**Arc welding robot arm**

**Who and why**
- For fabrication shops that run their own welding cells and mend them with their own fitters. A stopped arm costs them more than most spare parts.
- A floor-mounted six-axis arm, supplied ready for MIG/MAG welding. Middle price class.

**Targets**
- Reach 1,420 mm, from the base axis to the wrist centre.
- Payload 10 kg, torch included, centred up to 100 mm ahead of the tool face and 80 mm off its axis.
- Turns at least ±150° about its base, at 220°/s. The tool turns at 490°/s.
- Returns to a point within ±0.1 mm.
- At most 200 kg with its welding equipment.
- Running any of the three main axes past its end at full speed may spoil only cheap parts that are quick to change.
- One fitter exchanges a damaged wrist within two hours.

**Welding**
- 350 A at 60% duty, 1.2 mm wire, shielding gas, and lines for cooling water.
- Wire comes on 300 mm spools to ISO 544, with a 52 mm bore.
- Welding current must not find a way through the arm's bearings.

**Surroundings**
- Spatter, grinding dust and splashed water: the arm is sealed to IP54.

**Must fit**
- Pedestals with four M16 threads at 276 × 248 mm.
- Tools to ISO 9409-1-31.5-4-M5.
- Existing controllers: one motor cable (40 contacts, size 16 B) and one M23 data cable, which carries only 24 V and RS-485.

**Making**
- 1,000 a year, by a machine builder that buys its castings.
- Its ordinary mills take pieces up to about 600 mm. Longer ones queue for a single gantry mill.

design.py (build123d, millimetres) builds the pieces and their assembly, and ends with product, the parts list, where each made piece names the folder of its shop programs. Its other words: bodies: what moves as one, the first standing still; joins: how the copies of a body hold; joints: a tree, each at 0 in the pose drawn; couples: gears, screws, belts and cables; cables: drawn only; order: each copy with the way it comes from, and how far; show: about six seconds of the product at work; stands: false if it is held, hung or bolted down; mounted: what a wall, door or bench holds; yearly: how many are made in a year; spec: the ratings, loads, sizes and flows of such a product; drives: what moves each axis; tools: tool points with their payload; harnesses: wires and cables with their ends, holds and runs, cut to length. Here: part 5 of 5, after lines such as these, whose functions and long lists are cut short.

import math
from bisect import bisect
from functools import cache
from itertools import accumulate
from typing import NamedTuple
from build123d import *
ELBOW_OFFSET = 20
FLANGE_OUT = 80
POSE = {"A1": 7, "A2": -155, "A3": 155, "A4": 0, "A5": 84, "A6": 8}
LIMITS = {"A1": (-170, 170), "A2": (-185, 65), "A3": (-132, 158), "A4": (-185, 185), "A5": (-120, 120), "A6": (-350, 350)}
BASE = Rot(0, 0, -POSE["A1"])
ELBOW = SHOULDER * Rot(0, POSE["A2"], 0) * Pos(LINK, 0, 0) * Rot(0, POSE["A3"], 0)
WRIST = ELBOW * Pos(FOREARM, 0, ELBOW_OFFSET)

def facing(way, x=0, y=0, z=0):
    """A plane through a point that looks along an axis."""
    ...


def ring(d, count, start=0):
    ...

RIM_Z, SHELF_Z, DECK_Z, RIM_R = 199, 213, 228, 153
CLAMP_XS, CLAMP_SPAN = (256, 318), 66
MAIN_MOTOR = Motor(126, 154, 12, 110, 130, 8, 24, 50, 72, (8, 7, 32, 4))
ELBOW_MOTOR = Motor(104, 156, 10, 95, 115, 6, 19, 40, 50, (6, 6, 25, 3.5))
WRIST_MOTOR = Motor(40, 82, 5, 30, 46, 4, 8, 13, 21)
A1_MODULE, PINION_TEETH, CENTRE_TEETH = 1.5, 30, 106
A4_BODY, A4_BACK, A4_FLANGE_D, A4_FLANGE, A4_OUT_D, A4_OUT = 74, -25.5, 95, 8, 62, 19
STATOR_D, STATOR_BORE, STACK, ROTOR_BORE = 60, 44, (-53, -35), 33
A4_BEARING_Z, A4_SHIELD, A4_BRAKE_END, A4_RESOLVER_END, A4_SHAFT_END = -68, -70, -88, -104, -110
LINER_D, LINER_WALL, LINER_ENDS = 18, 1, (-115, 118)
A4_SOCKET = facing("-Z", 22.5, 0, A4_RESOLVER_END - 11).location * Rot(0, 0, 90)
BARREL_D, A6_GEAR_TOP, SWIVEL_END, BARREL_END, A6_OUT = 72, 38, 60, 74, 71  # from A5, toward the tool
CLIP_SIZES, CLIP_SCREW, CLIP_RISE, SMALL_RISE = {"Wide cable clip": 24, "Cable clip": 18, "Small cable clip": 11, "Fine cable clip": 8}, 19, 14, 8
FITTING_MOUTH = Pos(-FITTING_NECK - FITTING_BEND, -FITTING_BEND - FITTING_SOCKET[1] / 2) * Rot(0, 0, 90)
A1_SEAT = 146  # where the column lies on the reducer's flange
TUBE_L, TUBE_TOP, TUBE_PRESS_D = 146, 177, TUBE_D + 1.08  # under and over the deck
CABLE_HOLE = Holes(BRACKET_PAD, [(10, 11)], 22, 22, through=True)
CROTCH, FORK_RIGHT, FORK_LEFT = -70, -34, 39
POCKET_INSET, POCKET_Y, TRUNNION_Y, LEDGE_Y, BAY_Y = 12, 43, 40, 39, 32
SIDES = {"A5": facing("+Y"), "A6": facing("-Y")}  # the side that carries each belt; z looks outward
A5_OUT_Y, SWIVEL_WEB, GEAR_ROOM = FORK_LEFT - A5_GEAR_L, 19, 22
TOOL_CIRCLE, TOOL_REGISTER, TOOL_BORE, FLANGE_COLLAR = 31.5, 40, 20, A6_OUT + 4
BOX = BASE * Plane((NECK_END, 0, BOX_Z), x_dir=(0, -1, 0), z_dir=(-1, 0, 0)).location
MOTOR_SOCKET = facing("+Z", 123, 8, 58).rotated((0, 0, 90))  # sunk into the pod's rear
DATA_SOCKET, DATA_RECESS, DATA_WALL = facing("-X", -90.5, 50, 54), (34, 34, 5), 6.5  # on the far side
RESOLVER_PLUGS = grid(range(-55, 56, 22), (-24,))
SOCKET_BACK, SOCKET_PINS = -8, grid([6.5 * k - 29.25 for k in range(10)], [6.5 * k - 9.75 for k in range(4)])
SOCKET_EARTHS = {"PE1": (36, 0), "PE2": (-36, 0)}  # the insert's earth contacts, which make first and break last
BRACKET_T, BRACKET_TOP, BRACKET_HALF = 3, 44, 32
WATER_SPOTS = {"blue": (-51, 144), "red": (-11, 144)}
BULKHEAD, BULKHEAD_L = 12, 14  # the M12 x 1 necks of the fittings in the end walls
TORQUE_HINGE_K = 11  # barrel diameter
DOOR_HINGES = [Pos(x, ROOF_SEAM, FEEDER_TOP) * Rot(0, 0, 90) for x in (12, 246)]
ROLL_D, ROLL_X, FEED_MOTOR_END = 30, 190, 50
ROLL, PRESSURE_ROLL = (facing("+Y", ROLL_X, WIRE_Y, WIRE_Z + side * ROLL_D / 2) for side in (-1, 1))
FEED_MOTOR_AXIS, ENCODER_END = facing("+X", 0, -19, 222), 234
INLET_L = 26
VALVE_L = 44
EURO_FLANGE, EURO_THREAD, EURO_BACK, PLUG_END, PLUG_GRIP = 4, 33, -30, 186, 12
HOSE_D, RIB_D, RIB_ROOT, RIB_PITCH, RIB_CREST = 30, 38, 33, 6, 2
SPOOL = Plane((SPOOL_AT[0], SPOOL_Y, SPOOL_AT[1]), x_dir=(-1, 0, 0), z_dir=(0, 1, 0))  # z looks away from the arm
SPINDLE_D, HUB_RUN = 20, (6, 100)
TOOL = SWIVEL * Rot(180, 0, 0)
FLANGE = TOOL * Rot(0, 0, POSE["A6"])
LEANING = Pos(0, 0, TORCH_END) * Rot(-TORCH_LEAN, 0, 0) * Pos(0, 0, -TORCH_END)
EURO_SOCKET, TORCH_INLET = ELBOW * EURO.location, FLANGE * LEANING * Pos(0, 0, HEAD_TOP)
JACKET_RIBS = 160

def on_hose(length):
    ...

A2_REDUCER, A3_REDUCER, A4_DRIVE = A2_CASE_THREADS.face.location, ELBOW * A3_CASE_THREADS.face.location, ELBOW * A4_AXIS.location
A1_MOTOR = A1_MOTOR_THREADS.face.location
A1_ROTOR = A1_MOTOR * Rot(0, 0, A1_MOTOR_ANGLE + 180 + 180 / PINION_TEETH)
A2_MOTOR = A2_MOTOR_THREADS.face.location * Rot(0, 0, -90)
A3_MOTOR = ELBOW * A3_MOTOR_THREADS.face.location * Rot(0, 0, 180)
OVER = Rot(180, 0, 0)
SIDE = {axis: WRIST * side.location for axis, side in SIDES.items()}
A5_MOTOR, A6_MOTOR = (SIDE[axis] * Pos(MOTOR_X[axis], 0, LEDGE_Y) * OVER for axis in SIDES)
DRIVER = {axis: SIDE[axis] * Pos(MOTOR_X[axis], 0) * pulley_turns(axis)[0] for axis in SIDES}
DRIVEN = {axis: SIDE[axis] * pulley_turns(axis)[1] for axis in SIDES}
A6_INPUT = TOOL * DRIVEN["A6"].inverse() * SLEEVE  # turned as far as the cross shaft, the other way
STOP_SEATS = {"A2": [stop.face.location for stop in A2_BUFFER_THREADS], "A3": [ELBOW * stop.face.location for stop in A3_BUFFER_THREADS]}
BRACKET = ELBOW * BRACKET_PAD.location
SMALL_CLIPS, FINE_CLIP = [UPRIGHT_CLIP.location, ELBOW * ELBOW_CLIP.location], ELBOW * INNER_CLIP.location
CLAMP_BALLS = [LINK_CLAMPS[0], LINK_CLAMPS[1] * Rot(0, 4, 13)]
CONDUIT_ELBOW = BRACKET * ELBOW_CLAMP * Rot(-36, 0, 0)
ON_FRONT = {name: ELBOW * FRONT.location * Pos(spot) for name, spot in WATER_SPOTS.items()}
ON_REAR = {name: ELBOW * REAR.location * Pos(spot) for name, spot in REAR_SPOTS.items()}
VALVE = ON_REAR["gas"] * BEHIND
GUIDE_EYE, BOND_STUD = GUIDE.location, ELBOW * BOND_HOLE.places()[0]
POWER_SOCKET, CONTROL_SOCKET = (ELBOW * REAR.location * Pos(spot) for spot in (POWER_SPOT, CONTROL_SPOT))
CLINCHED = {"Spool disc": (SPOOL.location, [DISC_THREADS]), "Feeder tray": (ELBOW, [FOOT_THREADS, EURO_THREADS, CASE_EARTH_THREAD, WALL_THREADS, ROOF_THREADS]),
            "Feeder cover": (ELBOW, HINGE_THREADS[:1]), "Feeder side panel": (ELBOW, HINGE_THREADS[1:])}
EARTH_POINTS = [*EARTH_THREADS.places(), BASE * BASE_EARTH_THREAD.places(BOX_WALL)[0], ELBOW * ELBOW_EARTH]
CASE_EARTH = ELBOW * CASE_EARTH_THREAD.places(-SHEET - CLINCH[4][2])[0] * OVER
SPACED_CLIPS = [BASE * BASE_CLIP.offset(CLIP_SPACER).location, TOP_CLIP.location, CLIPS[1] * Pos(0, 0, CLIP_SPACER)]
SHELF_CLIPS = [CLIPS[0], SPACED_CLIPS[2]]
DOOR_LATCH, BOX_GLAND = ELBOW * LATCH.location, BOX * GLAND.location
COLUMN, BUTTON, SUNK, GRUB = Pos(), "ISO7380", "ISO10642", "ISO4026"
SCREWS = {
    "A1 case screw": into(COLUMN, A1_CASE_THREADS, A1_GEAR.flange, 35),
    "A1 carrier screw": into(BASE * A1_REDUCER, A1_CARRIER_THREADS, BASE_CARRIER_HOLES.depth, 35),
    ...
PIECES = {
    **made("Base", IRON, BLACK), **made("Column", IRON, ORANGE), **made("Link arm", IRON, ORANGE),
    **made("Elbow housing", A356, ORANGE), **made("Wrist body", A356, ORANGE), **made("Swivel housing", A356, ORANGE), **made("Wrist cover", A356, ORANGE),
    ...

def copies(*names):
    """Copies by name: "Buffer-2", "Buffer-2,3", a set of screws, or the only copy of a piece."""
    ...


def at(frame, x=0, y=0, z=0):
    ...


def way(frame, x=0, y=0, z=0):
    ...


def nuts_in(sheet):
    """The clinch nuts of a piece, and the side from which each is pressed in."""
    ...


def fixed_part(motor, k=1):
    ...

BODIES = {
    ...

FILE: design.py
    "column": copies("Column", "A1 reducer case", "A1 output seal", "A1 case O-ring", "A1 case screw", "A1 cable tube", "A2 stop screw", "A2 stop cup-1,2", "Centre bearing outer ring", *fixed_part("Main motor", "1,2"), "Main motor O-ring-1,2", "A1 motor screw",
                     "A2 motor screw", "A2 reducer case", "A2 case O-ring", "A2 case screw", "A2 buffer-1,2", "Lifting eye", "Oil plug-5", "Earth lock washer-1,2", "Earth screw-1,2", "Wide cable clip", "Cable clip-1,2",
                     "Small cable clip-1", "Clip screw-1,2", "Clip spacer-2,3", "Long clip screw-2,3", "Tube bush-1,2", "Spool bracket", "Spool disc", "Spool spindle", "Disc nut-1,2", "Spool bracket screw", "Disc bolt", "Disc screw", "Hub screw",
                     "Liner fitting-2", "Panel nut-7", *nuts_in("Spool disc")),
    "A1 centre gear": copies("A1 centre gear", "Centre bearing inner ring"),
    "A1 rotor": copies("Main motor rotor-1", "Main motor key-1", "A1 pinion", "Pinion washer", "A1 pinion screw"),
    "A2 rotor": copies("Main motor rotor-2", "Main motor key-2", "A2 input gear", "A2 gear screw"),
    "link arm": copies("Link arm", "A2 reducer carrier", "A3 reducer carrier", "A2 carrier screw", "A3 carrier screw", "A2 shaft seal", "A3 shaft seal", "Oil plug-1,2,3,4", "Link conduit clamp-1,2",
                       "Clamp ball-1,2", "Link clamp washer-1,2,3,4", "Link clamp screw"),
    "arm": copies("Elbow housing", "A3 reducer case", "A3 case O-ring", "A3 case screw", *fixed_part("A3 motor"), "A3 motor O-ring", "A3 motor screw", "Buffer-1,2", "Hatch gasket", "Hatch cover",
                  "Hatch screw", "Conduit bracket", "Bracket screw", "Elbow conduit clamp", "Conduit elbow", "Elbow clamp screw", "Elbow clamp nut-1,2", "Cable bush", "A4 reducer housing", "A4 motor housing",
                  "A4 motor stator", "A4 bearing outer ring", "A4 brake", "A4 resolver stator", "A4 case screw", "A4 motor screw", "A4 brake screw", "Mount spacer-1,2,3,4", "Feeder mount", "Feeder tray",
                  "Feeder cover", "Feeder foot-1,2,3,4", "Feed unit", "Euro socket", "Torch plug", "Hose jacket", "Water coupling-1,2,3,4", "Blue coupling sleeve-1,2", "Red coupling sleeve-1,2",
                  "Liner fitting-1", "Welding current socket", "Control socket", "Gas valve", "Panel nut-1,2,3,4,5,6", "Socket nut", "Mount screw", "Feed unit screw", "Tray screw", "Feeder wall screw",
                  "Feeder roof screw", "Feeder earth screw", "Euro socket screw", "Mount washer-1,2,3,4", "Small cable clip-2", "Fine cable clip", "Clip screw-3,4", *nuts_in("Feeder tray"), *nuts_in("Feeder cover"),
                  "Fixed hinge leaf-1,2", "Hinge pin-1,2", "Hinge screw-1,2,3,4", "Feeder earth nut", "Coupling plate", "Feeder front screw", "Tray rail", "Mount edge screw", "Insulating plate", "Insulating bush-1,2,3", "Wire guide tube",
                  "Elbow clamp washer-1,2", "Earth lock washer-4", "Earth screw-4", "Control socket nut", "Bond stud", "Bond lock washer", "Bond nut-1,2", "Bond washer", "A3 stop screw", "A3 stop cup-1,2"),
    "feeder door": copies("Feeder side panel", "Moving hinge leaf-1,2", "Hinge screw-5,6,7,8", "Latch housing", "Latch nut", *nuts_in("Feeder side panel")),
    "door latch": copies("Latch wing", "Latch tongue", "Latch screw"),
    "A3 rotor": copies("A3 motor rotor", "A3 motor key", "A3 input gear", "A3 gear screw"),
    "A4 rotor": copies("A4 wave generator", "A4 rotor shaft", "A4 motor rotor", "A4 bearing inner ring", "A4 brake disc", "A4 resolver rotor", "Resolver set screw"),
    "feed roll": copies("Feed roll"),
    "pressure roll": copies("Pressure roll"),
    "spool hub": copies("Spool hub"),
    "wrist": copies("Wrist body", "A4 reducer output", "A4 cable tube", "Cable grip", "Grip tie-1,2", "Edge ring", "Wrist screw", "Fork cap", "A5 stop buffer-1,2", "Wrist cover-1,2", "Motor plate-1,2", *fixed_part("Wrist motor", "1,2"), "A5 belt",
                    "A6 belt", "A5 reducer housing", "Shaft bearing outer ring-1", "Trunnion", "Trunnion bearing inner ring", "Trunnion screw", "A5 case screw", "Centring bush",
                    "Tube flange", "Tube screw", "Wrist washer-1,2,3,4,5,6,7,8", "Service gasket", "Service cover", "Service screw", "Cover gasket-1,2",
                    *(f"{axis} {what} screw" for axis in SIDES for what in ("motor", "plate", "cover"))),
    "A5 rotor": copies("Wrist motor rotor-1", "Motor pulley-1", "Pulley key-1", "Pulley set screw-1"),
    "A6 rotor": copies("Wrist motor rotor-2", "Motor pulley-2", "Pulley key-2", "Pulley set screw-2"),
    "A5 input": copies("A5 input shaft", "A5 wave generator", "Shaft bearing inner ring-1", "Pilot bearing inner ring", "Driven pulley-1", "Pulley key-3", "Pulley set screw-3"),
    "swivel": copies("Swivel housing", "A5 reducer output", "Swivel screw", "Trunnion bearing outer ring", "Bearing sleeve", "Shaft bearing outer ring-2,3", "Sleeve screw",
                     "A6 bearing outer ring", "Mitre bearing outer ring", "Pilot bearing outer ring", "A6 reducer housing", "A6 case screw"),
    "A6 cross shaft": copies("A6 cross shaft", "Mitre gear-1", "Cross pin-1", "Shaft bearing inner ring-2,3", "Bearing spacer", "Driven pulley-2", "Pulley key-4", "Pulley set screw-4"),
    "A6 input": copies("A6 input shaft", "Mitre gear-2", "Cross pin-2", "A6 bearing inner ring", "Mitre bearing inner ring", "A6 wave generator"),
    "flange": copies("Tool flange", "A6 reducer output", "Flange screw", "Flange pin", "Torch adapter", "Adapter screw", "Key pin", "Torch holder", "Key plate", "Key plate screw", "Holder screw",
                     "Key plate pin-1,2", "Holder set screw", "Pinch screw", "Torch neck", "Nozzle insulator", "Contact tip", "Gas nozzle", "Torch head", "Torch barrel"),
}

JOINS = [[*copies(a, b), how] for how, pairs in {
    "press": [("A1 shaft seal", "Base"), ("A1 output seal", "A1 reducer case"), ("A2 shaft seal", "Link arm"), ("A3 shaft seal", "Link arm"),  # their rubber rims are 0.3 over the size drawn
              ("A1 cable tube", "Column"), ("Tube bush-1", "A1 cable tube"), ("Tube bush-2", "A1 cable tube"), ("A1 stop pin", "Base"), ("Cable bush", "Elbow housing"), ("A4 rotor shaft", "A4 wave generator"),
              ("Wire guide tube", "Liner fitting-1"), ("Mitre gear-1", "A6 cross shaft"), ("Mitre gear-2", "A6 input shaft"), ("Key pin", "Torch adapter"),
              ("Cross pin-1", "A6 cross shaft"), ("Cross pin-2", "A6 input shaft"), ("Key plate pin-1", "Torch holder"), ("Key plate pin-2", "Torch holder"),  # free, they are 0.3 over their holes
              ("Centre bearing inner ring", "A1 centre gear"), ("Mitre bearing inner ring", "A6 input shaft"),
              ("A4 bearing inner ring", "A4 rotor shaft"), ("Shaft bearing inner ring-1", "A5 input shaft"), ("A6 bearing inner ring", "A6 input shaft"),
              *((f"Shaft bearing inner ring-{k}", "A6 cross shaft") for k in (2, 3)),
              # The rings that stand still have transition fits, and retaining compound
              ("A4 bearing outer ring", "A4 motor housing"), ("Trunnion bearing outer ring", "Swivel housing"), ("A6 bearing outer ring", "Swivel housing"),
              ("Mitre bearing outer ring", "Swivel housing"), ("Pilot bearing outer ring", "A5 reducer output"),
              ("Centre bearing outer ring", "Column"),
              ("Trunnion bearing inner ring", "Trunnion"), ("Pilot bearing inner ring", "A5 input shaft"), ("Flange pin", "Tool flange"),  # push fits between shoulders
              ("Nozzle insulator", "Torch neck"), ("Gas nozzle", "Nozzle insulator"),  # the torch's nozzle spring grips them
              *((f"{pad}-{k}", f"{axis} stop cup-{k}") for axis, pad in (("A2", "A2 buffer"), ("A3", "Buffer")) for k in (1, 2)),
              # These are clinched: the sheet flows into their knurls
              *((nut, sheet) for sheet in CLINCHED for nut in nuts_in(sheet))],
    "glue": [("A4 motor stator", "A4 motor housing"), ("A4 motor rotor", "A4 rotor shaft"), ("A5 input shaft", "A5 wave generator"), ("A6 input shaft", "A6 wave generator"), ("Centring bush", "Wrist body"),
             ("Shaft bearing outer ring-1", "Centring bush"), ("Shaft bearing outer ring-3", "Bearing sleeve"), ("Fork cap", "Wrist body"), ("Torch barrel", "Torch head"),
             ("Edge ring", "A4 cable tube"), ("A5 stop buffer-1", "Wrist body"), ("A5 stop buffer-2", "Wrist body"), ("A1 buffer", "A1 stop pin"),
             # Retaining compound takes the play out of the pulleys' keys
             *((f"Pulley key-{k + 1}", pin) for k, pin in enumerate(copies("Wrist motor rotor-1,2", "A5 input shaft", "A6 cross shaft")))],
    "braze": [("Tube flange", "A4 cable tube")],
    "weld": [("Tray rail", "Feeder tray")],
    "clamp": [("Torch holder", "Torch barrel"), ("Cable grip", "A4 cable tube"), ("Elbow conduit clamp", "Conduit elbow")],
    "tie": [("Grip tie-1", "Cable grip"), ("Grip tie-2", "Cable grip")],
}.items() for a, b in pairs]


def hinge(name, on, moves, frame, z, sense=1):
    """A hinge along a frame's z. The six axes have the controller's limits; rotors and gears turn all round."""
    limits = {"range": [limit - POSE[name] for limit in LIMITS[name]]} if name in LIMITS else {}
    return {"name": name, "type": "hinge", "on": on, "moves": moves, "at": at(frame, z=z), "axis": way(frame, z=sense), **limits}


def spindle(name, on, frame, z, sense=1):
    return hinge(name, on, name, frame, z, sense)


JOINTS = [
    hinge("A1", "base", "column", COLUMN, A1_SEAT), hinge("A2", "column", "link arm", A2_REDUCER, 0, -1), hinge("A3", "link arm", "arm", A3_REDUCER, 0, -1),
    hinge("A4", "arm", "wrist", A4_DRIVE, A4_FLANGE), hinge("A5", "wrist", "swivel", SIDE["A5"], 0), hinge("A6", "swivel", "flange", TOOL, A6_OUT),
    spindle("A1 centre gear", "column", COLUMN, A1_SEAT), spindle("A1 rotor", "column", A1_MOTOR, 0), spindle("A2 rotor", "column", A2_MOTOR, 0), spindle("A3 rotor", "arm", A3_MOTOR, 0),
    spindle("A4 rotor", "arm", A4_DRIVE, A4_BACK), spindle("A5 input", "wrist", SIDE["A5"], FORK_LEFT), spindle("A5 rotor", "wrist", DRIVER["A5"], LEDGE_Y),
    spindle("A6 input", "swivel", TOOL, A6_GEAR_TOP), spindle("A6 cross shaft", "swivel", SIDE["A6"], SWIVEL_WEB), spindle("A6 rotor", "wrist", DRIVER["A6"], LEDGE_Y),
    spindle("feed roll", "arm", ELBOW * ROLL.location, 0), spindle("pressure roll", "arm", ELBOW * PRESSURE_ROLL.location, 0),
    {**spindle("spool hub", "column", SPOOL.location, HUB_RUN[0]), "holds_by": copies("Spool spindle", "Spool hub")},
    {**spindle("feeder door", "arm", ELBOW * DOOR_HINGES[0] * facing("-Y", z=TORQUE_HINGE_K / 2).location, 0), "range": [0, 110], "after": {"door latch": 90}, "holds_by": copies("Hinge pin", "Moving hinge leaf")},
    {**spindle("door latch", "feeder door", DOOR_LATCH, 0), "range": [0, 90], "holds_by": copies("Latch housing", "Latch wing")},
]


def couple(follows, drive, a, b, **how):
    return {"follows": follows, "drive": drive, "between": copies(a, b), **how}


COUPLES = [
    couple("A1 centre gear", "A1", "A1 centre gear", "A1 reducer carrier", ratio=-32.5, unit=True),
    couple("A1 rotor", "A1 centre gear", "A1 pinion", "A1 centre gear", ratio=-CENTRE_TEETH / PINION_TEETH),
    couple("A2 rotor", "A2", "A2 input gear", "A2 reducer carrier", ratio=121, unit=True),
    couple("A3 rotor", "A3", "A3 input gear", "A3 reducer carrier", ratio=-105, unit=True),
    couple("A4 rotor", "A4", "A4 wave generator", "A4 reducer output", ratio=-80, unit=True),
    couple("A5 input", "A5", "A5 wave generator", "A5 reducer output", ratio=-80, unit=True),
    couple("A5 rotor", "A5 input", "Motor pulley-1", "Driven pulley-1", belt="A5 belt-1"),
    couple("A6 input", "A6", "A6 wave generator", "A6 reducer output", ratio=-50, unit=True),
    couple("A6 cross shaft", "A6 input", "Mitre gear-1", "Mitre gear-2", ratio=-1),
    couple("A6 rotor", "A6 cross shaft", "Motor pulley-2", "Driven pulley-2", belt="A6 belt-1"),
    couple("pressure roll", "feed roll", "Pressure roll", "Feed roll", friction=True),
]


def drive(axis, motor, k, rated, peak, speed, **more):
    return {"joint": axis, "by": [f"{motor} stator-{k}", f"{motor} rotor-{k}"], "rated": rated, "peak": peak, "speed": speed, "brake": True, **more}


DRIVES = [
    drive("A1", "Main motor", 1, 490, 1225, 220), drive("A2", "Main motor", 2, 680, 1600, 210), drive("A3", "A3 motor", 1, 270, 750, 270),
    drive("A4", "A4 motor", 1, 34, 74, 380), drive("A5", "Wrist motor", 1, 26, 57, 310), drive("A6", "Wrist motor", 2, 16, 34, 490, **{"with": "A5"}),
    {"joint": "feed roll", "by": copies("Feed unit", "Feed roll"), "rated": 1.5, "peak": 4, "speed": 1400},  # 22 m of wire a minute
]

# ---------------------------------------------------------------- Order of assembly
ABOVE, BELOW, AHEAD, ASTERN, LEFT, RIGHT = [0, 0, 1], [0, 0, -1], [1, 0, 0], [-1, 0, 0], [0, 1, 0], [0, -1, 0]
BOX_OUT, BOX_IN, TOOL_OUT, TOOL_IN = way(BOX, z=1), way(BOX, z=-1), way(TOOL, z=1), way(TOOL, z=-1)
TORCH_OUT = way(FLANGE * LEANING, z=1)


def put(side, travel, *names):
    return {"put": copies(*names), "from": side, "travel": travel}


def each(side, travel, *names):
    return [put(side, travel, name) for name in names]


def group(name, first, *steps):
    return {"group": name, "steps": [{"put": copies(*first)}, *steps]}


def set_screws(name):
    return [put(way(place, z=1), 30, f"{name}-{k + 1}") for k, place in enumerate(SCREWS[name].places)]


def stops(axis, pad):
    return [put(way(place, z=1), 45, f"{name}-{k + 1}") for k, place in enumerate(STOP_SEATS[axis]) for name in (f"{axis} stop cup", f"{axis} stop screw", pad)]


def clinch(sheet):
    return [put(side, 40, nut) for nut, side in nuts_in(sheet).items()]


def wrist_screws():
    """Each goes in through the service hatch with its washer, over or under the A4 tube."""
    for k, place in enumerate(SCREWS["Wrist screw"].places, 1):
        rise = round(place.position.Z - WRIST.position.Z, 3)
        yield group(f"wrist screw {k}", [f"Wrist screw-{k}"], put(ASTERN, 22, f"Wrist washer-{k}"))
        yield {"put": [f"@wrist screw {k}"], "path": [[45, 0, 0], [0, 0, math.copysign(15, rise) - rise], [0, 100, 0]]}


def whole(motor, k=1):
    return [*fixed_part(motor, k), f"{motor} rotor-{k}"]


def bearing(name, k=1):
    return [f"{name} bearing {ring} ring-{k}" for ring in ("inner", "outer")]


def wrist_drive(axis, k, side):
    """Motor, plate and pulley go in as one, and the belt is looped on. The driven pulley slides on inside the loop; then the plate is pulled back and screwed down."""
    return [group(f"{axis} motor", whole("Wrist motor", k), put(side, 20, f"Motor plate-{k}"), put([-v for v in side], 95, f"{axis} motor screw"), *each(side, 15, f"Pulley key-{k}", f"Motor pulley-{k}"),
                  put(way(DRIVER[axis], x=1), 15, f"Pulley set screw-{k}")),
            *each(side, 110, f"@{axis} motor", f"{axis} plate screw", f"Pulley key-{k + 2}"),
            {"put": copies(f"{axis} belt"), "in_place": "wound"}, put(side, 110, f"Driven pulley-{k}"),  # the belt is never forced over a flange
            {"put": copies(f"Pulley set screw-{k + 2}"), "path": [[16 * v for v in way(DRIVEN[axis], x=1)], [20 * v for v in side]]}]


ORDER = [
    {"put": copies("Base")}, *each(ABOVE, 140, "A1 stop pin", "A1 buffer", "A1 shaft seal", "A1 carrier O-ring"), put(way(BASE, x=1), 30, "Drain plug"),
    group("centre gear", ["A1 centre gear"], put(ABOVE, 20, *bearing("Centre"))),
    group("column", ["Column"], put(ABOVE, 160, "A1 cable tube"), *each(BELOW, 140, "@centre gear", "A1 case O-ring"), put(BELOW, 140, "A1 reducer case", "A1 reducer carrier"), *each(BELOW, 70, "A1 case screw", "A1 output seal")),
    put(ABOVE, 130, "@column"), put(BELOW, 120, "A1 carrier screw"),  # the tube's tapered end leads it into its seal
    *each(BELOW, 120, "Tube bush-1", "Clip spacer-1", "Cable clip-3", "Long clip screw-1"), put(ABOVE, 30, "Tube bush-2"), *each(LEFT, 45, "Clip spacer-2", "Wide cable clip", "Long clip screw-2"),
    *each(LEFT, 20, "Small cable clip-1", "Clip screw-2"),
    group("A1 motor", whole("Main motor"), put(way(A1_ROTOR, x=1), 20, "Main motor key-1"), *each(BELOW, 60, "A1 pinion", "Pinion washer", "A1 pinion screw")),
    *each(ABOVE, 180, "Main motor O-ring-1", "@A1 motor", "A1 motor screw"), *each(ABOVE, 30, "Oil plug-5", "Lifting eye", "Clip spacer-3", "Cable clip-1,2", "Clip screw-1"), put(ABOVE, 40, "Long clip screw-3"),
    *each(RIGHT, 15, "Earth lock washer-1,2", "Earth screw-1,2"), put(RIGHT, 70, "A2 case O-ring"),
    put(RIGHT, 80, "A2 reducer case", "A2 reducer carrier"), put(RIGHT, 90, "A2 case screw"), *stops("A2", "A2 buffer"),
    group("link arm", ["Link arm"], put(LEFT, 30, "A2 shaft seal", "A3 shaft seal")),
    put(RIGHT, 70, "@link arm"), *each(LEFT, 140, "A2 carrier screw", "Main motor O-ring-2"),
    group("A2 motor", whole("Main motor", 2), put(way(A2_MOTOR, x=1), 20, "Main motor key-2"), *each(RIGHT, 70, "A2 input gear", "A2 gear screw")),
    *each(LEFT, 180, "@A2 motor", "A2 motor screw"),
    group("elbow", ["Elbow housing"], *stops("A3", "Buffer"), put(RIGHT, 70, "A3 case O-ring"), put(RIGHT, 70, "A3 reducer case", "A3 reducer carrier"),
          put(RIGHT, 90, "A3 case screw"), put(way(BRACKET, x=1, z=1), 90, "Conduit bracket"), put(RIGHT, 90, "Bracket screw"),
          *each(BELOW, 20, "Small cable clip-2", "Clip screw-3"), *each(LEFT, 130, "Earth lock washer-4", "Earth screw-4"),
          {"put": copies("Fine cable clip"), "path": [[0, 20, 0], [17, 0, 27], [0, 110, 0]]}, put(LEFT, 130, "Clip screw-4")),
    *each(LEFT, 130, "@elbow", "A3 carrier screw", "A3 motor O-ring"),
    group("A3 motor", whole("A3 motor"), put(way(A3_MOTOR, x=1), 20, "A3 motor key"), *each(RIGHT, 70, "A3 input gear", "A3 gear screw")),
    *each(LEFT, 200, "@A3 motor", "A3 motor screw"), put(RIGHT, 40, "Oil plug-1,2,3,4"),
    group("A4 stator", ["A4 motor housing"], put(AHEAD, 50, *bearing("A4")), put(AHEAD, 50, "A4 motor stator")),
    group("A4 tube", ["A4 cable tube"], put(AHEAD, 110, "Tube flange")),
    group("A4 shaft", ["A4 wave generator"], put(ASTERN, 40, "A4 rotor shaft")),
    group("A4 drive", ["A4 reducer housing", "A4 reducer output"], *each(ASTERN, 90, "@A4 shaft", "A4 motor rotor", "@A4 stator", "A4 motor screw"),
          put(ASTERN, 50, "A4 brake", "A4 brake disc"), put(ASTERN, 30, "A4 resolver rotor"), *set_screws("Resolver set screw"), *each(ASTERN, 60, "A4 resolver stator", "A4 brake screw"),
          *each(AHEAD, 150, "@A4 tube", "Tube screw"), put(ASTERN, 15, "Edge ring")),
    *each(AHEAD, 130, "@A4 drive", "A4 case screw"),
    group("A6 shaft", ["A6 input shaft"], put(TOOL_IN, 20, *bearing("Mitre")), put(TOOL_IN, 15, "Mitre gear-2"), put(way(A6_INPUT, y=1), 15, "Cross pin-2"), put(TOOL_OUT, 30, *bearing("A6"))),
    group("flange", ["Tool flange"], put(TOOL_OUT, 20, "Flange pin")),
    group("swivel", ["Swivel housing"], put(LEFT, 40, "A5 reducer housing", "A5 reducer output", "A5 wave generator", *bearing("Pilot")), put(RIGHT, 60, "Swivel screw"), put(RIGHT, 15, *bearing("Trunnion")),
          put(TOOL_OUT, 60, "@A6 shaft"), put(TOOL_OUT, 30, "A6 reducer housing", "A6 reducer output", "A6 wave generator"), *each(TOOL_OUT, 30, "A6 case screw", "@flange", "Flange screw")),
    group("A5 shaft", ["A5 input shaft"], put(RIGHT, 30, *bearing("Shaft")), put(RIGHT, 30, "Centring bush")),
    group("cross shaft", ["A6 cross shaft"], put(LEFT, 35, *bearing("Shaft", 3)), put(LEFT, 30, "Bearing spacer"), put(LEFT, 20, *bearing("Shaft", 2)), put(LEFT, 15, "Mitre gear-1"),
          put(way(DRIVEN["A6"], y=1), 20, "Cross pin-1"), put(RIGHT, 45, "Bearing sleeve")),
    # The wrist is built and run on the bench. It goes on, and is exchanged, as one unit
    group("wrist", ["Wrist body"], put(AHEAD, 125, "Fork cap", "A5 stop buffer-1,2"), put(AHEAD, 100, "@swivel"), put(LEFT, 30, "@A5 shaft"),
          *each(RIGHT, 50, "@cross shaft", "Sleeve screw", "Trunnion", "Trunnion screw"), put(LEFT, 20, "A5 case screw"), *wrist_drive("A5", 1, LEFT), *wrist_drive("A6", 2, RIGHT)),
    put(AHEAD, 130, "@wrist"), *wrist_screws(),
    group("box", ["Connection box"], put(BOX_OUT, 110, "Cable gland"), put(BOX_IN, 20, "Gland nut")),
    *each(BOX_OUT, 120, "@box", "Box screw", "Earth lock washer-3", "Earth screw-3", "Resolver converter board", "Memory board"), *each(way(BOX, x=-1), 30, "Data socket", "Data socket screw"),
    put(BOX_OUT, 120, "Board screw"), put(RIGHT, 60, "Link conduit clamp-1,2", "Clamp ball-1,2"), *each(RIGHT, 60, "Link clamp washer-1,2,3,4", "Link clamp screw"),
    # The slit seals go round the harnesses once their plugs have passed
    *each(BOX_OUT, 110, "Gland seal", "Gland cap", "Motor socket", "Motor socket screw"), {"put": copies("Cable grip"), "path": [[11, 0, 0], [0, 30, 0], [-30, 0, 0], [0, 60, 0]]}, {"put": copies("Grip tie-1,2"), "in_place": "tied"},
    *each(RIGHT, 90, "Cable bush", "Elbow conduit clamp"), put(way(CONDUIT_ELBOW, x=-1), 40, "Conduit elbow"), *each(way(BRACKET, y=1), 80, "Elbow clamp washer-1,2", "Elbow clamp screw"),
    {"put": copies("Elbow clamp nut-1,2"), "path": [[11 * v for v in way(BRACKET, y=-1)], [90 * v for v in way(BRACKET, x=1)]]},
    *each(BOX_OUT, 40, "Lid gasket", "Box lid", "Lid screw"),
    *each(LEFT, 25, "Hatch gasket", "Hatch cover", "Hatch screw", "Service gasket", "Service cover", "Service screw", "Cover gasket-1", "Wrist cover-1", "A5 cover screw"),
    *each(RIGHT, 25, "Cover gasket-2", "Wrist cover-2", "A6 cover screw"),
    group("feeder", ["Feeder tray"], put(BELOW, 20, "Tray rail"), *clinch("Feeder tray"), put(BELOW, 15, "Feeder foot-1,2,3,4"), {"put": copies("Coupling plate"), "path": [[-30, 0, 0], [0, 0, 230]]},
          put(AHEAD, 20, "Water coupling-1,3", "Blue coupling sleeve-1", "Red coupling sleeve-1", "Feeder earth screw", "Feeder front screw"),
          put(ASTERN, 20, "Water coupling-2,4", "Blue coupling sleeve-2", "Red coupling sleeve-2", "Liner fitting-1", "Welding current socket", "Control socket"),
          *({"put": copies(nuts), "path": [[inward, 0, 0], [0, 0, 230]]} for nuts, inward in (("Panel nut-1,2", -30), ("Feeder earth nut", -30), ("Panel nut-3,4,5", 30), ("Control socket nut", 45), ("Socket nut", 45), ("Gas valve", 40))),
          put(AHEAD, 30, "Bond stud"), *each(ASTERN, 30, "Panel nut-6", "Bond lock washer", "Bond nut-1", "Bond washer", "Bond nut-2")),
    *each(ABOVE, 50, "Mount spacer-1,2,3,4", "Feeder mount", "Mount washer-1,2,3,4", "Mount screw", "@feeder", "Tray screw"), put(RIGHT, 15, "Mount edge screw"),
    put(ABOVE, 230, "Insulating plate"), put(ABOVE, 230, "Feed unit", "Feed roll", "Pressure roll"), {"put": copies("Insulating bush-1,2,3"), "path": [[0, 0, 20], [22, 0, 0], [0, 0, 210]]},
    put(ABOVE, 230, "Feed unit screw"), put(ASTERN, 220, "Wire guide tube"),
    *each(AHEAD, 60, "Euro socket", "Euro socket screw"),
    group("cover", ["Feeder cover"], *clinch("Feeder cover")), *each(RIGHT, 120, "@cover", "Feeder wall screw"), put(ABOVE, 15, "Feeder roof screw"),
    group("door", ["Feeder side panel"], *clinch("Feeder side panel"), put(LEFT, 20, "Latch housing", "Latch wing"), *each(RIGHT, 20, "Latch nut", "Latch tongue", "Latch screw")),
    put(ABOVE, 240, "@door"), put(ABOVE, 15, "Fixed hinge leaf-1,2", "Hinge pin-1,2", "Moving hinge leaf-1,2"), put(ABOVE, 15, "Hinge screw"),
    group("disc", ["Spool disc"], *clinch("Spool disc")),
    *each(ABOVE, 40, "Spool bracket", "Spool bracket screw"), put(LEFT, 80, "@disc"), put(RIGHT, 25, "Disc bolt", "Disc screw"), put(LEFT, 20, "Disc nut-1,2", "Spool spindle", "Spool hub"),
    put(RIGHT, 30, "Hub screw"), put(ASTERN, 20, "Liner fitting-2"), put(AHEAD, 15, "Panel nut-7"),
    group("adapter", ["Torch adapter"], put(way(FLANGE, y=1), 25, "Key pin")),
    group("torch", ["Torch head", "Torch barrel"], put(TORCH_OUT, 30, "Torch neck", "Nozzle insulator"), *each(TORCH_OUT, 90, "Contact tip", "Gas nozzle")),
    *each(TOOL_OUT, 60, "@adapter", "Adapter screw", "Torch holder"), *each(way(FLANGE, y=1), 20, "Key plate", "Key plate screw", "Key plate pin-1,2"), put(TOOL_OUT, 60, "Holder screw"),
    *set_screws("Holder set screw"), put([-v for v in TORCH_OUT], 350, "@torch"), *set_screws("Pinch screw"),
    {"put": copies("Torch plug", "Hose jacket"), "path": [[18, 0, 0], [0, 10, 50], [150, 0, 0], [0, 350, 0]]},
]

# ---------------------------------------------------------------- Wiring
# Supplies. The controller and the welding power source have cabinets of their own.
#   Motors: six inverters on a 560 V link, through the motor socket and the arm harness. A1 and A2 take 5 A (15 A peak) on 1.5 mm2,
#     A3 2.6 A (8 A) on 0.75 mm2, A4 0.9 A (2.5 A), A5 and A6 0.6 A (1.8 A) on 0.34 mm2.
#     Each has its own jacketed and screened servo cable, with a screened pair for the brake, wherever it runs outside the castings.
#     In the earthed steel tubes of A1 and A4 the jackets are off, and the cores lie loose, so that each twists by itself.
#     The thickest there is a resolver's cable: at A1 it bears 528 degrees a metre and gets 490, at A4 it bears 590 and gets 550 at most.
#     The wrist has a harness of its own, which is plugged behind the elbow's hatch. All harnesses are finished and tested on the bench.
#   Brakes: 24 V, 3.2 A in all, from the controller's brake outputs through the same socket, a pair of wires each. They close without current.
#   Converter board: 24 V, 0.3 A, and RS-485 through the data socket. It makes 5 V and 3.3 V, and reads each motor's resolver
#     and temperature sensor at J1 to J6 over four twisted pairs, whose screen it earths at the box. The memory board hangs on J8 at 3.3 V.
#   Earth: the motor socket's leading earth contacts bond the base and the column, and a wire from the column the elbow; each motor has its own earth wire.
#   Stop button, gate and enabling switch are the controller's: they take the torque off all inverters and the 24 V off all brakes.
#   Feeder: 24 V from the power source through the control socket, 2.5 A for the feed motor and 0.2 A for the gas valve.
#     The same socket takes the feed motor's encoder pulses back, and earths the case by its leading 28 A contact.
#     A 50 mm2 lead from the cell's earth bar goes on the case's M8 stud, and carries the welding current if live wire touches the case.
#     The welding current, 350 A at 60% duty or 270 A without end, runs from the current socket to the Euro socket and through the torch hose.
MOTOR_LEADS = {"A1": (1.5, 8.5, 5, 0.8), "A2": (1.5, 8.5, 5, 0.8), "A3": (0.75, 6.9, 2.6, 0.6),  # mm2, the cable's diameter, amps of motor and brake
               "A4": (0.34, 5.7, 0.9, 0.4), "A5": (0.34, 5.7, 0.6, 0.3), "A6": (0.34, 5.7, 0.6, 0.3)}
MOTOR_PINS = {"U": "black", "V": "brown", "W": "grey", "PE": "green-yellow", "BRAKE+": "red", "BRAKE-": "blue"}
RESOLVER_PINS = {"EXC{}_P": "white", "EXC{}_N": "brown", "SIN{}_P": "green", "SIN{}_N": "yellow", "COS{}_P": "grey", "COS{}_N": "pink", "TEMP{}": "red", "GND": "blue", "SCREEN": "black"}
CONDUIT = "conduit 23"


def end(on, by, frame, z=0, **more):
    return {"on": on, "by": by, "at": at(frame, z=z), "out": way(frame, z=1), "row": way(frame, x=1), **more}


def hold(by, frame, z=0):
    return {"by": by, "at": at(frame, z=z), "along": way(frame, x=1)}


def covered(cover, *via):
    return {"via": list(via), "cover": cover}


def lead(name, after, a, b, *via, **content):
    return {"name": name, "after": after, "ends": {"a": a, "b": b}, "runs": [["a", *via, "b"]], **content}


def hose(name, a, b, *via):
    return lead(name, "Feed unit screw-1", a, b, *via, cables=[{"kind": "PU hose 8x5.5", "d": 8, "from": "a", "to": "b"}])


MOTOR_PLUGS = {"A1": ("Main motor stator-1", A1_MOTOR, MAIN_MOTOR.sockets()), "A2": ("Main motor stator-2", A2_MOTOR, MAIN_MOTOR.sockets()), "A3": ("A3 motor stator-1", A3_MOTOR, ELBOW_MOTOR.sockets()),
               "A5": ("Wrist motor stator-1", A5_MOTOR, WRIST_MOTOR.sockets()), "A6": ("Wrist motor stator-2", A6_MOTOR, WRIST_MOTOR.sockets())}
INLET = BOX * MOTOR_SOCKET.location * Pos(0, 0, SOCKET_BACK) * OVER
ELBOW_HOLE = ELBOW * CABLE_HOLE.places()[0]
A4_INLINE = {"by": "Micro-Fit 2x3", "body": "arm", "at": at(A4_DRIVE, 12, 33, -128), "row": LEFT}
WRIST_INLINE = {name: {"by": by, "body": "arm", "at": at(ELBOW, x, 36, 18), "row": LEFT, "keyed": "labelled with its axis"}
                for name, by, x in (("wrist power", "Micro-Fit 2x6", 148), ("A5 signal", "Micro-Fit 2x5", 163), ("A6 signal", "Micro-Fit 2x5", 178))}


def motor_ends(axes, plugs):
    return {f"{axis} {what}": end(MOTOR_PLUGS[axis][0], by, MOTOR_PLUGS[axis][1] * mouth, keyed="coded insert and label")
            for axis in axes for mouth, what, by in zip(MOTOR_PLUGS[axis][2], ("power", "signal"), plugs)}


def motor_cores(axis):
    """Pin, net, size, colour and amps of each."""
    size, _, amps, brake = MOTOR_LEADS[axis]
    return [(k + 1, net if net == "PE" else f"{axis} {net}", f"{size if k < 4 else 0.25} mm2", colour, (amps, amps, amps, 0, brake, brake)[k]) for k, (net, colour) in enumerate(MOTOR_PINS.items())]


def resolver_cores(n):
    return [[net.format(n), str(k + 1), str(k + 1), colour, 0.05] for k, (net, colour) in enumerate(RESOLVER_PINS.items())]


ARM_HARNESS = {
    "name": "Arm", "after": "Board screw-1",
    "ends": {
        "X30": end("Motor socket-1", "ferrule", INLET, pins={str(pin): at(INLET, *spot) for pin, spot in (*enumerate(SOCKET_PINS[:36], 1), *SOCKET_EARTHS.items())}),
        **{f"J{k}": {"board": "Resolver converter board-1", "ref": f"J{k}", "keyed": "labelled with its axis"} for k in range(1, 7)},
        "column strip": {"by": "strip", "body": "column", "at": [0, 0, DECK_Z + TUBE_TOP - 8], "along": ABOVE},
        "elbow strip": {"by": "strip", "body": "arm", "at": at(ELBOW_HOLE, z=-CABLE_HOLE.depth - 4), "along": LEFT},
        **motor_ends(("A1", "A2", "A3"), ("M17 6", "M17 9")),
        "A4 signal": end("A4 resolver stator-1", "Micro-Fit 2x5", A4_DRIVE * A4_SOCKET, keyed="labelled with its axis"),
        "A4 power": {**A4_INLINE, "out": ASTERN, "mates": "A4 leads.plug"},
        **{name: {**plug, "out": ABOVE, "mates": f"Wrist.{name} in"} for name, plug in WRIST_INLINE.items()},
        **{f"earth {k + 1}": {"on": f"Earth screw-{k + 1}", "by": "ring M5", "at": at(place), "out": ASTERN, "row": RIGHT} for k, place in enumerate(EARTH_POINTS[:2])},
        "earth 3": {"on": "Earth screw-3", "by": "ring M5", "at": at(EARTH_POINTS[2]), "out": way(BOX, x=-1), "row": BOX_OUT},  # each ring lies between lock washer and head
        "earth 4": {"on": "Earth screw-4", "by": "ring M5", "at": at(EARTH_POINTS[3]), "out": ASTERN, "row": LEFT},
    },
    "holds": {
        "gland": {"by": "Gland seal-1", "at": at(BOX_GLAND, z=20), "along": BOX_IN, "after": "Gland cap-1"},
        "base clip": hold("Cable clip-3", SPACED_CLIPS[0], CLIP_RISE), "clip 1": hold("Wide cable clip-1", SPACED_CLIPS[1], CLIP_RISE),
        **{f"clip {k + 2}": hold(f"Cable clip-{k + 1}", clip, CLIP_RISE) for k, clip in enumerate(SHELF_CLIPS)},
        **{f"A{k + 2} clip": hold(f"Small cable clip-{k + 1}", clip, SMALL_RISE) for k, clip in enumerate(SMALL_CLIPS)},
        "A1 branch": {"at": [-112, 0, 450], "along": [-0.6, 0, -0.8]},
        "conduit": {"at": [-4, -184, 273], "along": [0.7, 0.28, -0.66]},
        **{f"clamp {k + 1}": {**hold(f"Clamp ball-{k + 1}", ball), "after": "Link clamp screw-1"} for k, ball in enumerate(CLAMP_BALLS)},
        "conduit elbow": {**hold("Conduit elbow-1", CONDUIT_ELBOW * FITTING_MOUTH), "after": "Elbow clamp screw-1"},
        "elbow clamp": {"at": at(CONDUIT_ELBOW), "along": way(CONDUIT_ELBOW, x=1)},
        "entry": {"by": "Cable bush-1", "at": at(ELBOW_HOLE, z=BRACKET_T - 17), "along": LEFT, "after": "Cable bush-1"},
    },
    "runs": [
        covered("ties", "X30", 245, at(BOX, 100, -10, 30), at(BOX, 44, -36, 72), "gland"), ["earth 3", 135, at(BOX, 40, -42, 50), "gland"],
        *([f"J{k + 1}", 145, at(BOX, 0.6 * x, -28, 72), "gland"] for k, (x, _) in enumerate(RESOLVER_PLUGS)),
        ["gland", 150, "base clip", 495, at(BASE, -55, 0, 20), at(BASE, -10, 0, 26), [0, 0, 52], [0, 0, 228], "column strip", 18, "clip 1"],
        covered("ties", "clip 1", 165, [-16, 0, 460], [-60, 0, 478], "A1 branch"),
        covered("ties", "A1 branch", 205, [-132, -24, 385], [-90, -30, 340], "A2 clip"),
        *(["A1 branch", length, [-140, 12, z], f"A1 {what}"] for what, length, z in (("power", 165, 372), ("signal", 130, 398))),
        *(["A2 clip", length, [30, -16, 342], f"A2 {what}"] for what, length in (("power", 220), ("signal", 225))),
        ["A3 clip", 160, at(ELBOW, 118, 12, -76), at(ELBOW, 92, 38, -100), "A3 power"], ["A3 clip", 165, "A3 signal"],
        covered("ties", "A1 branch", 265, [-158, 0, 360], [-162, -12, 280], "clip 2", 130, "clip 3", 79, "conduit"),
        ["clip 2", 140, [-115, -112, 268], [-75, -128, 264], "earth 1"], ["clip 2", 150, [-118, -122, 272], [-80, -134, 268], "earth 2"],
        covered(CONDUIT, "conduit", 612, [51, -169, 243], [118, -168, 251], [164, -178, 300], [172, -197, 364], [144, -215, 424], [94, -226, 471], [35, -229, 505], [-28, -226, 534], "clamp 1",
                CLAMP_XS[1] - CLAMP_XS[0] + 1, "clamp 2", 765, [-218, -236, 603], [-279, -284, 634], [-302, -347, 688], [-278, -393, 765], [-220, -396, 835], [-160, -348, 862], [-137, -268, 845],
                [-161, -199, 802], "conduit elbow"),
        ["conduit elbow", 71, at(CONDUIT_ELBOW, -37, -9), "elbow clamp"],
        covered("ties", "elbow clamp", 185, at(ELBOW, 188, -84, 0), at(ELBOW, 166, -72, -38), "A3 clip"),
        ["elbow clamp", 58, "entry", 12, "elbow strip"],
        ["elbow strip", 93, at(ELBOW, 166, 0, 34), "A4 signal"], ["elbow strip", 80, at(ELBOW, 160, -10, 48), "A4 power"], ["elbow strip", 108, at(ELBOW, 150, -20, 42), at(ELBOW, 118, -28, 40), "earth 4"],
        *(["elbow strip", 108, name] for name in WRIST_INLINE),
    ],
    "wires": [*([net, f"X30.{6 * i + pin}", f"column strip.{6 * i + pin}", f"{size} flex PTFE 600 V {colour}", amps] for i, axis in enumerate(MOTOR_LEADS) for pin, net, size, colour, amps in motor_cores(axis)),
              *([net, f"elbow strip.{6 * i + pin}", f"{plug}.{first + pin}", f"{size} flex PTFE 600 V {colour}", amps]
                for i, (axis, plug, first) in enumerate((("A4", "A4 power", 0), ("A5", "wrist power", 0), ("A6", "wrist power", 6))) for pin, net, size, colour, amps in motor_cores(axis)),
              *(["PE", f"X30.{pin}", f"earth {k}.1", "4 mm2 flex green-yellow"] for pin, k in zip(SOCKET_EARTHS, (1, 3))), ["PE", "earth 2.1", "earth 4.1", "2.5 mm2 flex green-yellow"]],
    "cables": [*({"kind": f"4x{mm2}+2x0.25 screened PUR servo robot cable 600 V", "d": d, "from": "column strip", "to": f"{axis} power" if i < 3 else "elbow strip",
                  "cores": [[net, str(6 * i + pin), str(6 * max(i - 3, 0) + pin), f"{colour} {size}", amps] for pin, net, size, colour, amps in motor_cores(axis)]}
                 for i, (axis, (mm2, d, *_)) in enumerate(MOTOR_LEADS.items())),
               *({"kind": "4x2x0.08 screened twisted pairs robot cable with drain wire", "d": 3.8, "from": f"J{n}", "to": f"A{n} signal", "cores": resolver_cores(n)} for n in range(1, 7))],
}

# Its motor plugs pass the A4 tube. It loops back through the forearm, and twists along the whole way from its clip to the grip
WRIST_HARNESS = {
    "name": "Wrist", "after": "Board screw-1",
    "ends": {**{f"{name} in": {**plug, "out": BELOW, "mates": f"Arm.{name}"} for name, plug in WRIST_INLINE.items()}, **motor_ends(SIDES, ("Micro-Fit 2x3", "DF11 2x5"))},
    "holds": {"clip": hold("Fine cable clip-1", FINE_CLIP, SMALL_RISE), "grip": {"by": "Cable grip-1", "at": at(A4_DRIVE, z=LINER_ENDS[1] + 5), "along": AHEAD, "after": "Grip tie-1"}},
    "runs": [
        *([f"{name} in", 95, "clip"] for name in WRIST_INLINE),
        ["clip", 440, at(ELBOW, 100, -20, -14), at(ELBOW, 88, -10, 4), at(ELBOW, 108, 0, ELBOW_OFFSET), at(A4_DRIVE, z=LINER_ENDS[0] - 2), at(A4_DRIVE), "grip"],
        *(["grip", length, f"A5 {what}"] for what, length in (("power", 68), ("signal", 76))),
        *(["grip", length, at(WRIST, -172, y, -27), f"A6 {what}"] for what, length, y in (("power", 120, 8), ("signal", 124, 20))),
    ],
    "wires": [*([net, f"wrist power in.{6 * i + pin}", f"{axis} power.{pin}", f"{size} flex PTFE 600 V {colour}", amps] for i, axis in enumerate(SIDES) for pin, net, size, colour, amps in motor_cores(axis)),
              *([net, f"A{n} signal in.{pin}", f"A{n} signal.{pin}", f"AWG26 flex PTFE 600 V {colour}", amps] for n in (5, 6) for net, pin, _, colour, amps in resolver_cores(n)[6:8])],
    "cables": [{"kind": "3x2x0.05 screened twisted pairs robot cable with drain wire", "d": 3.4, "from": f"A{n} signal in", "to": f"A{n} signal", "cores": resolver_cores(n)[:6] + resolver_cores(n)[8:]}
               for n in (5, 6)],
}

FEED_MOTOR, INSIDE = ELBOW * FEED_MOTOR_AXIS.location * Pos(0, 0, FEED_MOTOR_END) * OVER, Pos(0, 0, -BULKHEAD_L) * OVER
CONTROL_PINS = CONTROL_SOCKET * INSIDE
HARNESSES = [
    ARM_HARNESS, WRIST_HARNESS,
    {"name": "A4 leads", "after": "A4 brake screw-1",
     "ends": {"plug": {**A4_INLINE, "out": AHEAD, "mates": "Arm.A4 power", "fitted_in_place": True},
              "motor": end("A4 motor stator-1", "lead", A4_DRIVE * Pos(0, STATOR_D / 2 - 2.5, STACK[0] - 4) * Rot(-125, 0, 0), pitch=1.3),
              "sensor": end("A4 resolver stator-1", "solder", A4_DRIVE * Rot(0, 0, 25) * Pos(0, 29, A4_RESOLVER_END + 5) * Rot(-35, 0, 0), pitch=1.8),  # on to pins 7 and 8 of its socket
              "brake": end("A4 brake-1", "solder", A4_DRIVE * Rot(0, 0, -40) * Pos(0, 29, A4_BRAKE_END + 5) * Rot(-145, 0, 0), pitch=1.8)},
     "runs": [["plug", 72, at(A4_DRIVE, 2, 37, -80), "motor"], ["plug", 41, "brake"], ["motor", 50, "sensor"]],
     "wires": [*([net if net == "PE" else f"A4 {net}", f"plug.{k + 1}", f"motor.{k + 1}" if k < 4 else f"brake.{k - 3}", f"AWG22 flex PTFE 600 V {colour}", 0.9]
                 for k, (net, colour) in enumerate(MOTOR_PINS.items())),
               *([net, f"motor.{k + 4}", f"sensor.{k}", f"AWG24 flex PTFE 600 V {colour}", 0.01] for k, net, colour in ((1, "TEMP4", "white"), (2, "GND", "yellow")))]},

    lead("Data", "Board screw-1", end("Data socket-1", "solder", BOX * DATA_SOCKET.location * Pos(0, 0, SOCKET_BACK) * OVER), {"board": "Resolver converter board-1", "ref": "J7"}, 180,
         cables=[{"kind": "2x2x0.14 screened twisted pairs", "d": 3.8, "from": "a", "to": "b",
                  "cores": [[net, str(k + 1), str(k + 1), colour, 0.3] for k, (net, colour) in enumerate((("+24V", "red"), ("GND", "blue"), ("DATA_A", "white"), ("DATA_B", "green")))]}]),
    lead("Memory", "Board screw-1", {"board": "Memory board-1", "ref": "J1"}, {"board": "Resolver converter board-1", "ref": "J8"}, 55,
         wires=[[net, f"a.{k + 1}", f"b.{k + 1}", f"AWG26 {colour}", 0.02] for k, (net, colour) in enumerate((("+3V3", "red"), ("GND", "black"), ("SDA", "white"), ("SCL", "yellow")))]),
    {"name": "Feeder", "after": "Feed unit screw-1",
     "ends": {"control": end("Control socket-1", "solder", CONTROL_PINS, pins={str(k + 1): at(CONTROL_PINS, *spot) for k, spot in enumerate(ring(13, 8))}),
              "motor": end("Feed unit-1", "spade 4.8", FEED_MOTOR, pitch=14),
              "valve": end("Gas valve-1", "spade 4.8", VALVE * Pos(0, -30, 31), pitch=12), "encoder": end("Feed unit-1", "lead", ELBOW * facing("-Y", ENCODER_END - 6, -34, 222).location, pitch=2),
              "earth": {"on": "Feeder earth nut-1", "by": "ring M4", "at": at(CASE_EARTH), "out": ABOVE, "row": ASTERN}},
     "runs": [["control", 70, "motor"], ["control", 145, at(ELBOW, 30, -62, 250), "valve"],
              ["control", 280, at(ELBOW, 40, -62, 208), at(ELBOW, 200, -62, 218), "encoder"], ["control", 355, at(ELBOW, 40, -68, 196), at(ELBOW, 262, -76, 186), "earth"]],
     "wires": [["FEED+", "control.1", "motor.1", "0.75 mm2 red", 2.5], ["FEED-", "control.3", "motor.2", "0.75 mm2 black", 2.5],
               ["GAS+", "control.4", "valve.1", "0.5 mm2 white", 0.2], ["GAS-", "control.5", "valve.2", "0.5 mm2 blue", 0.2], ["PE", "control.2", "earth.1", "4 mm2 flex green-yellow"],
               *([net, f"control.{k + 5}", f"encoder.{k}", f"AWG24 {colour}", 0.03] for k, net, colour in ((1, "ENC+", "brown"), (2, "ENC-", "grey"), (3, "PULSE", "yellow")))]},
    lead("Welding current", "Feed unit screw-1", end("Welding current socket-1", "screw", POWER_SOCKET * INSIDE), end("Euro socket-1", "screw", EURO_SOCKET * facing("+Y", 0, 13, -20).location),
         345, at(ELBOW, 220, 30, 290), wires=[["WELD+", "a.1", "b.1", "95 mm2 silicone black", 270]]),
    hose("Shielding gas", end("Gas valve-1", "fitting", VALVE, VALVE_L), end("Euro socket-1", "fitting", EURO_SOCKET * facing("-X", -13, 0, -20).location), 335, at(ELBOW, 210, -55, 262)),
    *(hose(f"Water, {name}", end(f"Water coupling-{2 * k + 1}", "fitting", ON_FRONT[name] * INSIDE), end(f"Water coupling-{2 * k + 2}", "fitting", ON_REAR[name] * INSIDE), 308)
      for k, name in enumerate(WATER_SPOTS)),
]

# The welding wire runs in two Bowden sheaths: the liner from the spool to the feeder, and the torch hose, which also takes current and gas.
# The hose comes with torch and plug as one
HOSE_PLACES = [on_hose(RIB_PITCH * k - PLUG_GRIP).location for k in range(0, JACKET_RIBS + 1, 4)]
CABLES = [
    {"d": 14, "finish": "black rubber", "through": [["column", at(GUIDE_EYE, z=INLET_L), ASTERN], ["column", [-860, 305, 425], [-1, -0.05, 0.05]], ["arm", [-1040, 250, 534], [-0.4, -0.45, 1]],
                                                    ["arm", [-960, 100, 745], [0.8, -0.55, 0.75]], ["arm", [-698, 30, 881], [1, 0, 0.33]], ["arm", at(ON_REAR["wire"], z=INLET_L), AHEAD]]},
    {"d": HOSE_D, "finish": "black plastic", "through": [*(["arm", at(place), way(place, z=1)] for place in HOSE_PLACES), ["flange", at(TORCH_INLET), TORCH_OUT]]},
]

product = {
    "name": "Six-axis arc welding robot arm",
    "yearly": 1000,
    "pieces": PIECES,
    "bodies": BODIES,
    "joins": JOINS,
    "joints": JOINTS,
    "couples": COUPLES,
    "drives": DRIVES,
    "tools": [{"on": "Tool flange-1", "at": at(TOOL, z=FLANGE_OUT), "payload_kg": 10}],
    "harnesses": HARNESSES,
    "cables": CABLES,
    "order": ORDER,
    "show": [
        {"move": {"A1": -35, "A2": 75, "A3": -60, "A5": -20}, "seconds": 1.4},
        {"move": {"A1": -25, "A2": 105, "A3": -70, "A4": 30, "A5": -35, "A6": -60}, "seconds": 1},
        {"move": {"A1": 0, "A2": 99, "A3": -58, "A4": 0, "A5": -41, "A6": 0, "feed roll": 720, "spool hub": 80}, "seconds": 1.2, "steady": True},
        {"move": {"A1": 25, "A2": 105, "A3": -70, "A4": -30, "A5": -35, "A6": 60, "feed roll": 1440, "spool hub": 160}, "seconds": 1.2, "steady": True},
        {"move": {"A1": 10, "A2": 70, "A3": -75, "A4": 0, "A5": -125, "A6": 0}, "seconds": 0.9},
        {"move": {"A1": 0, "A2": 0, "A3": 0, "A5": 0}, "seconds": 1.3},
    ],
    "stands": False,
    "mounted": ["Base-1"],
    "spec": {"grams": 176000, "ip": 54, "mates": [["Tool flange-1", f"PCD {TOOL_CIRCLE}"]]},
}
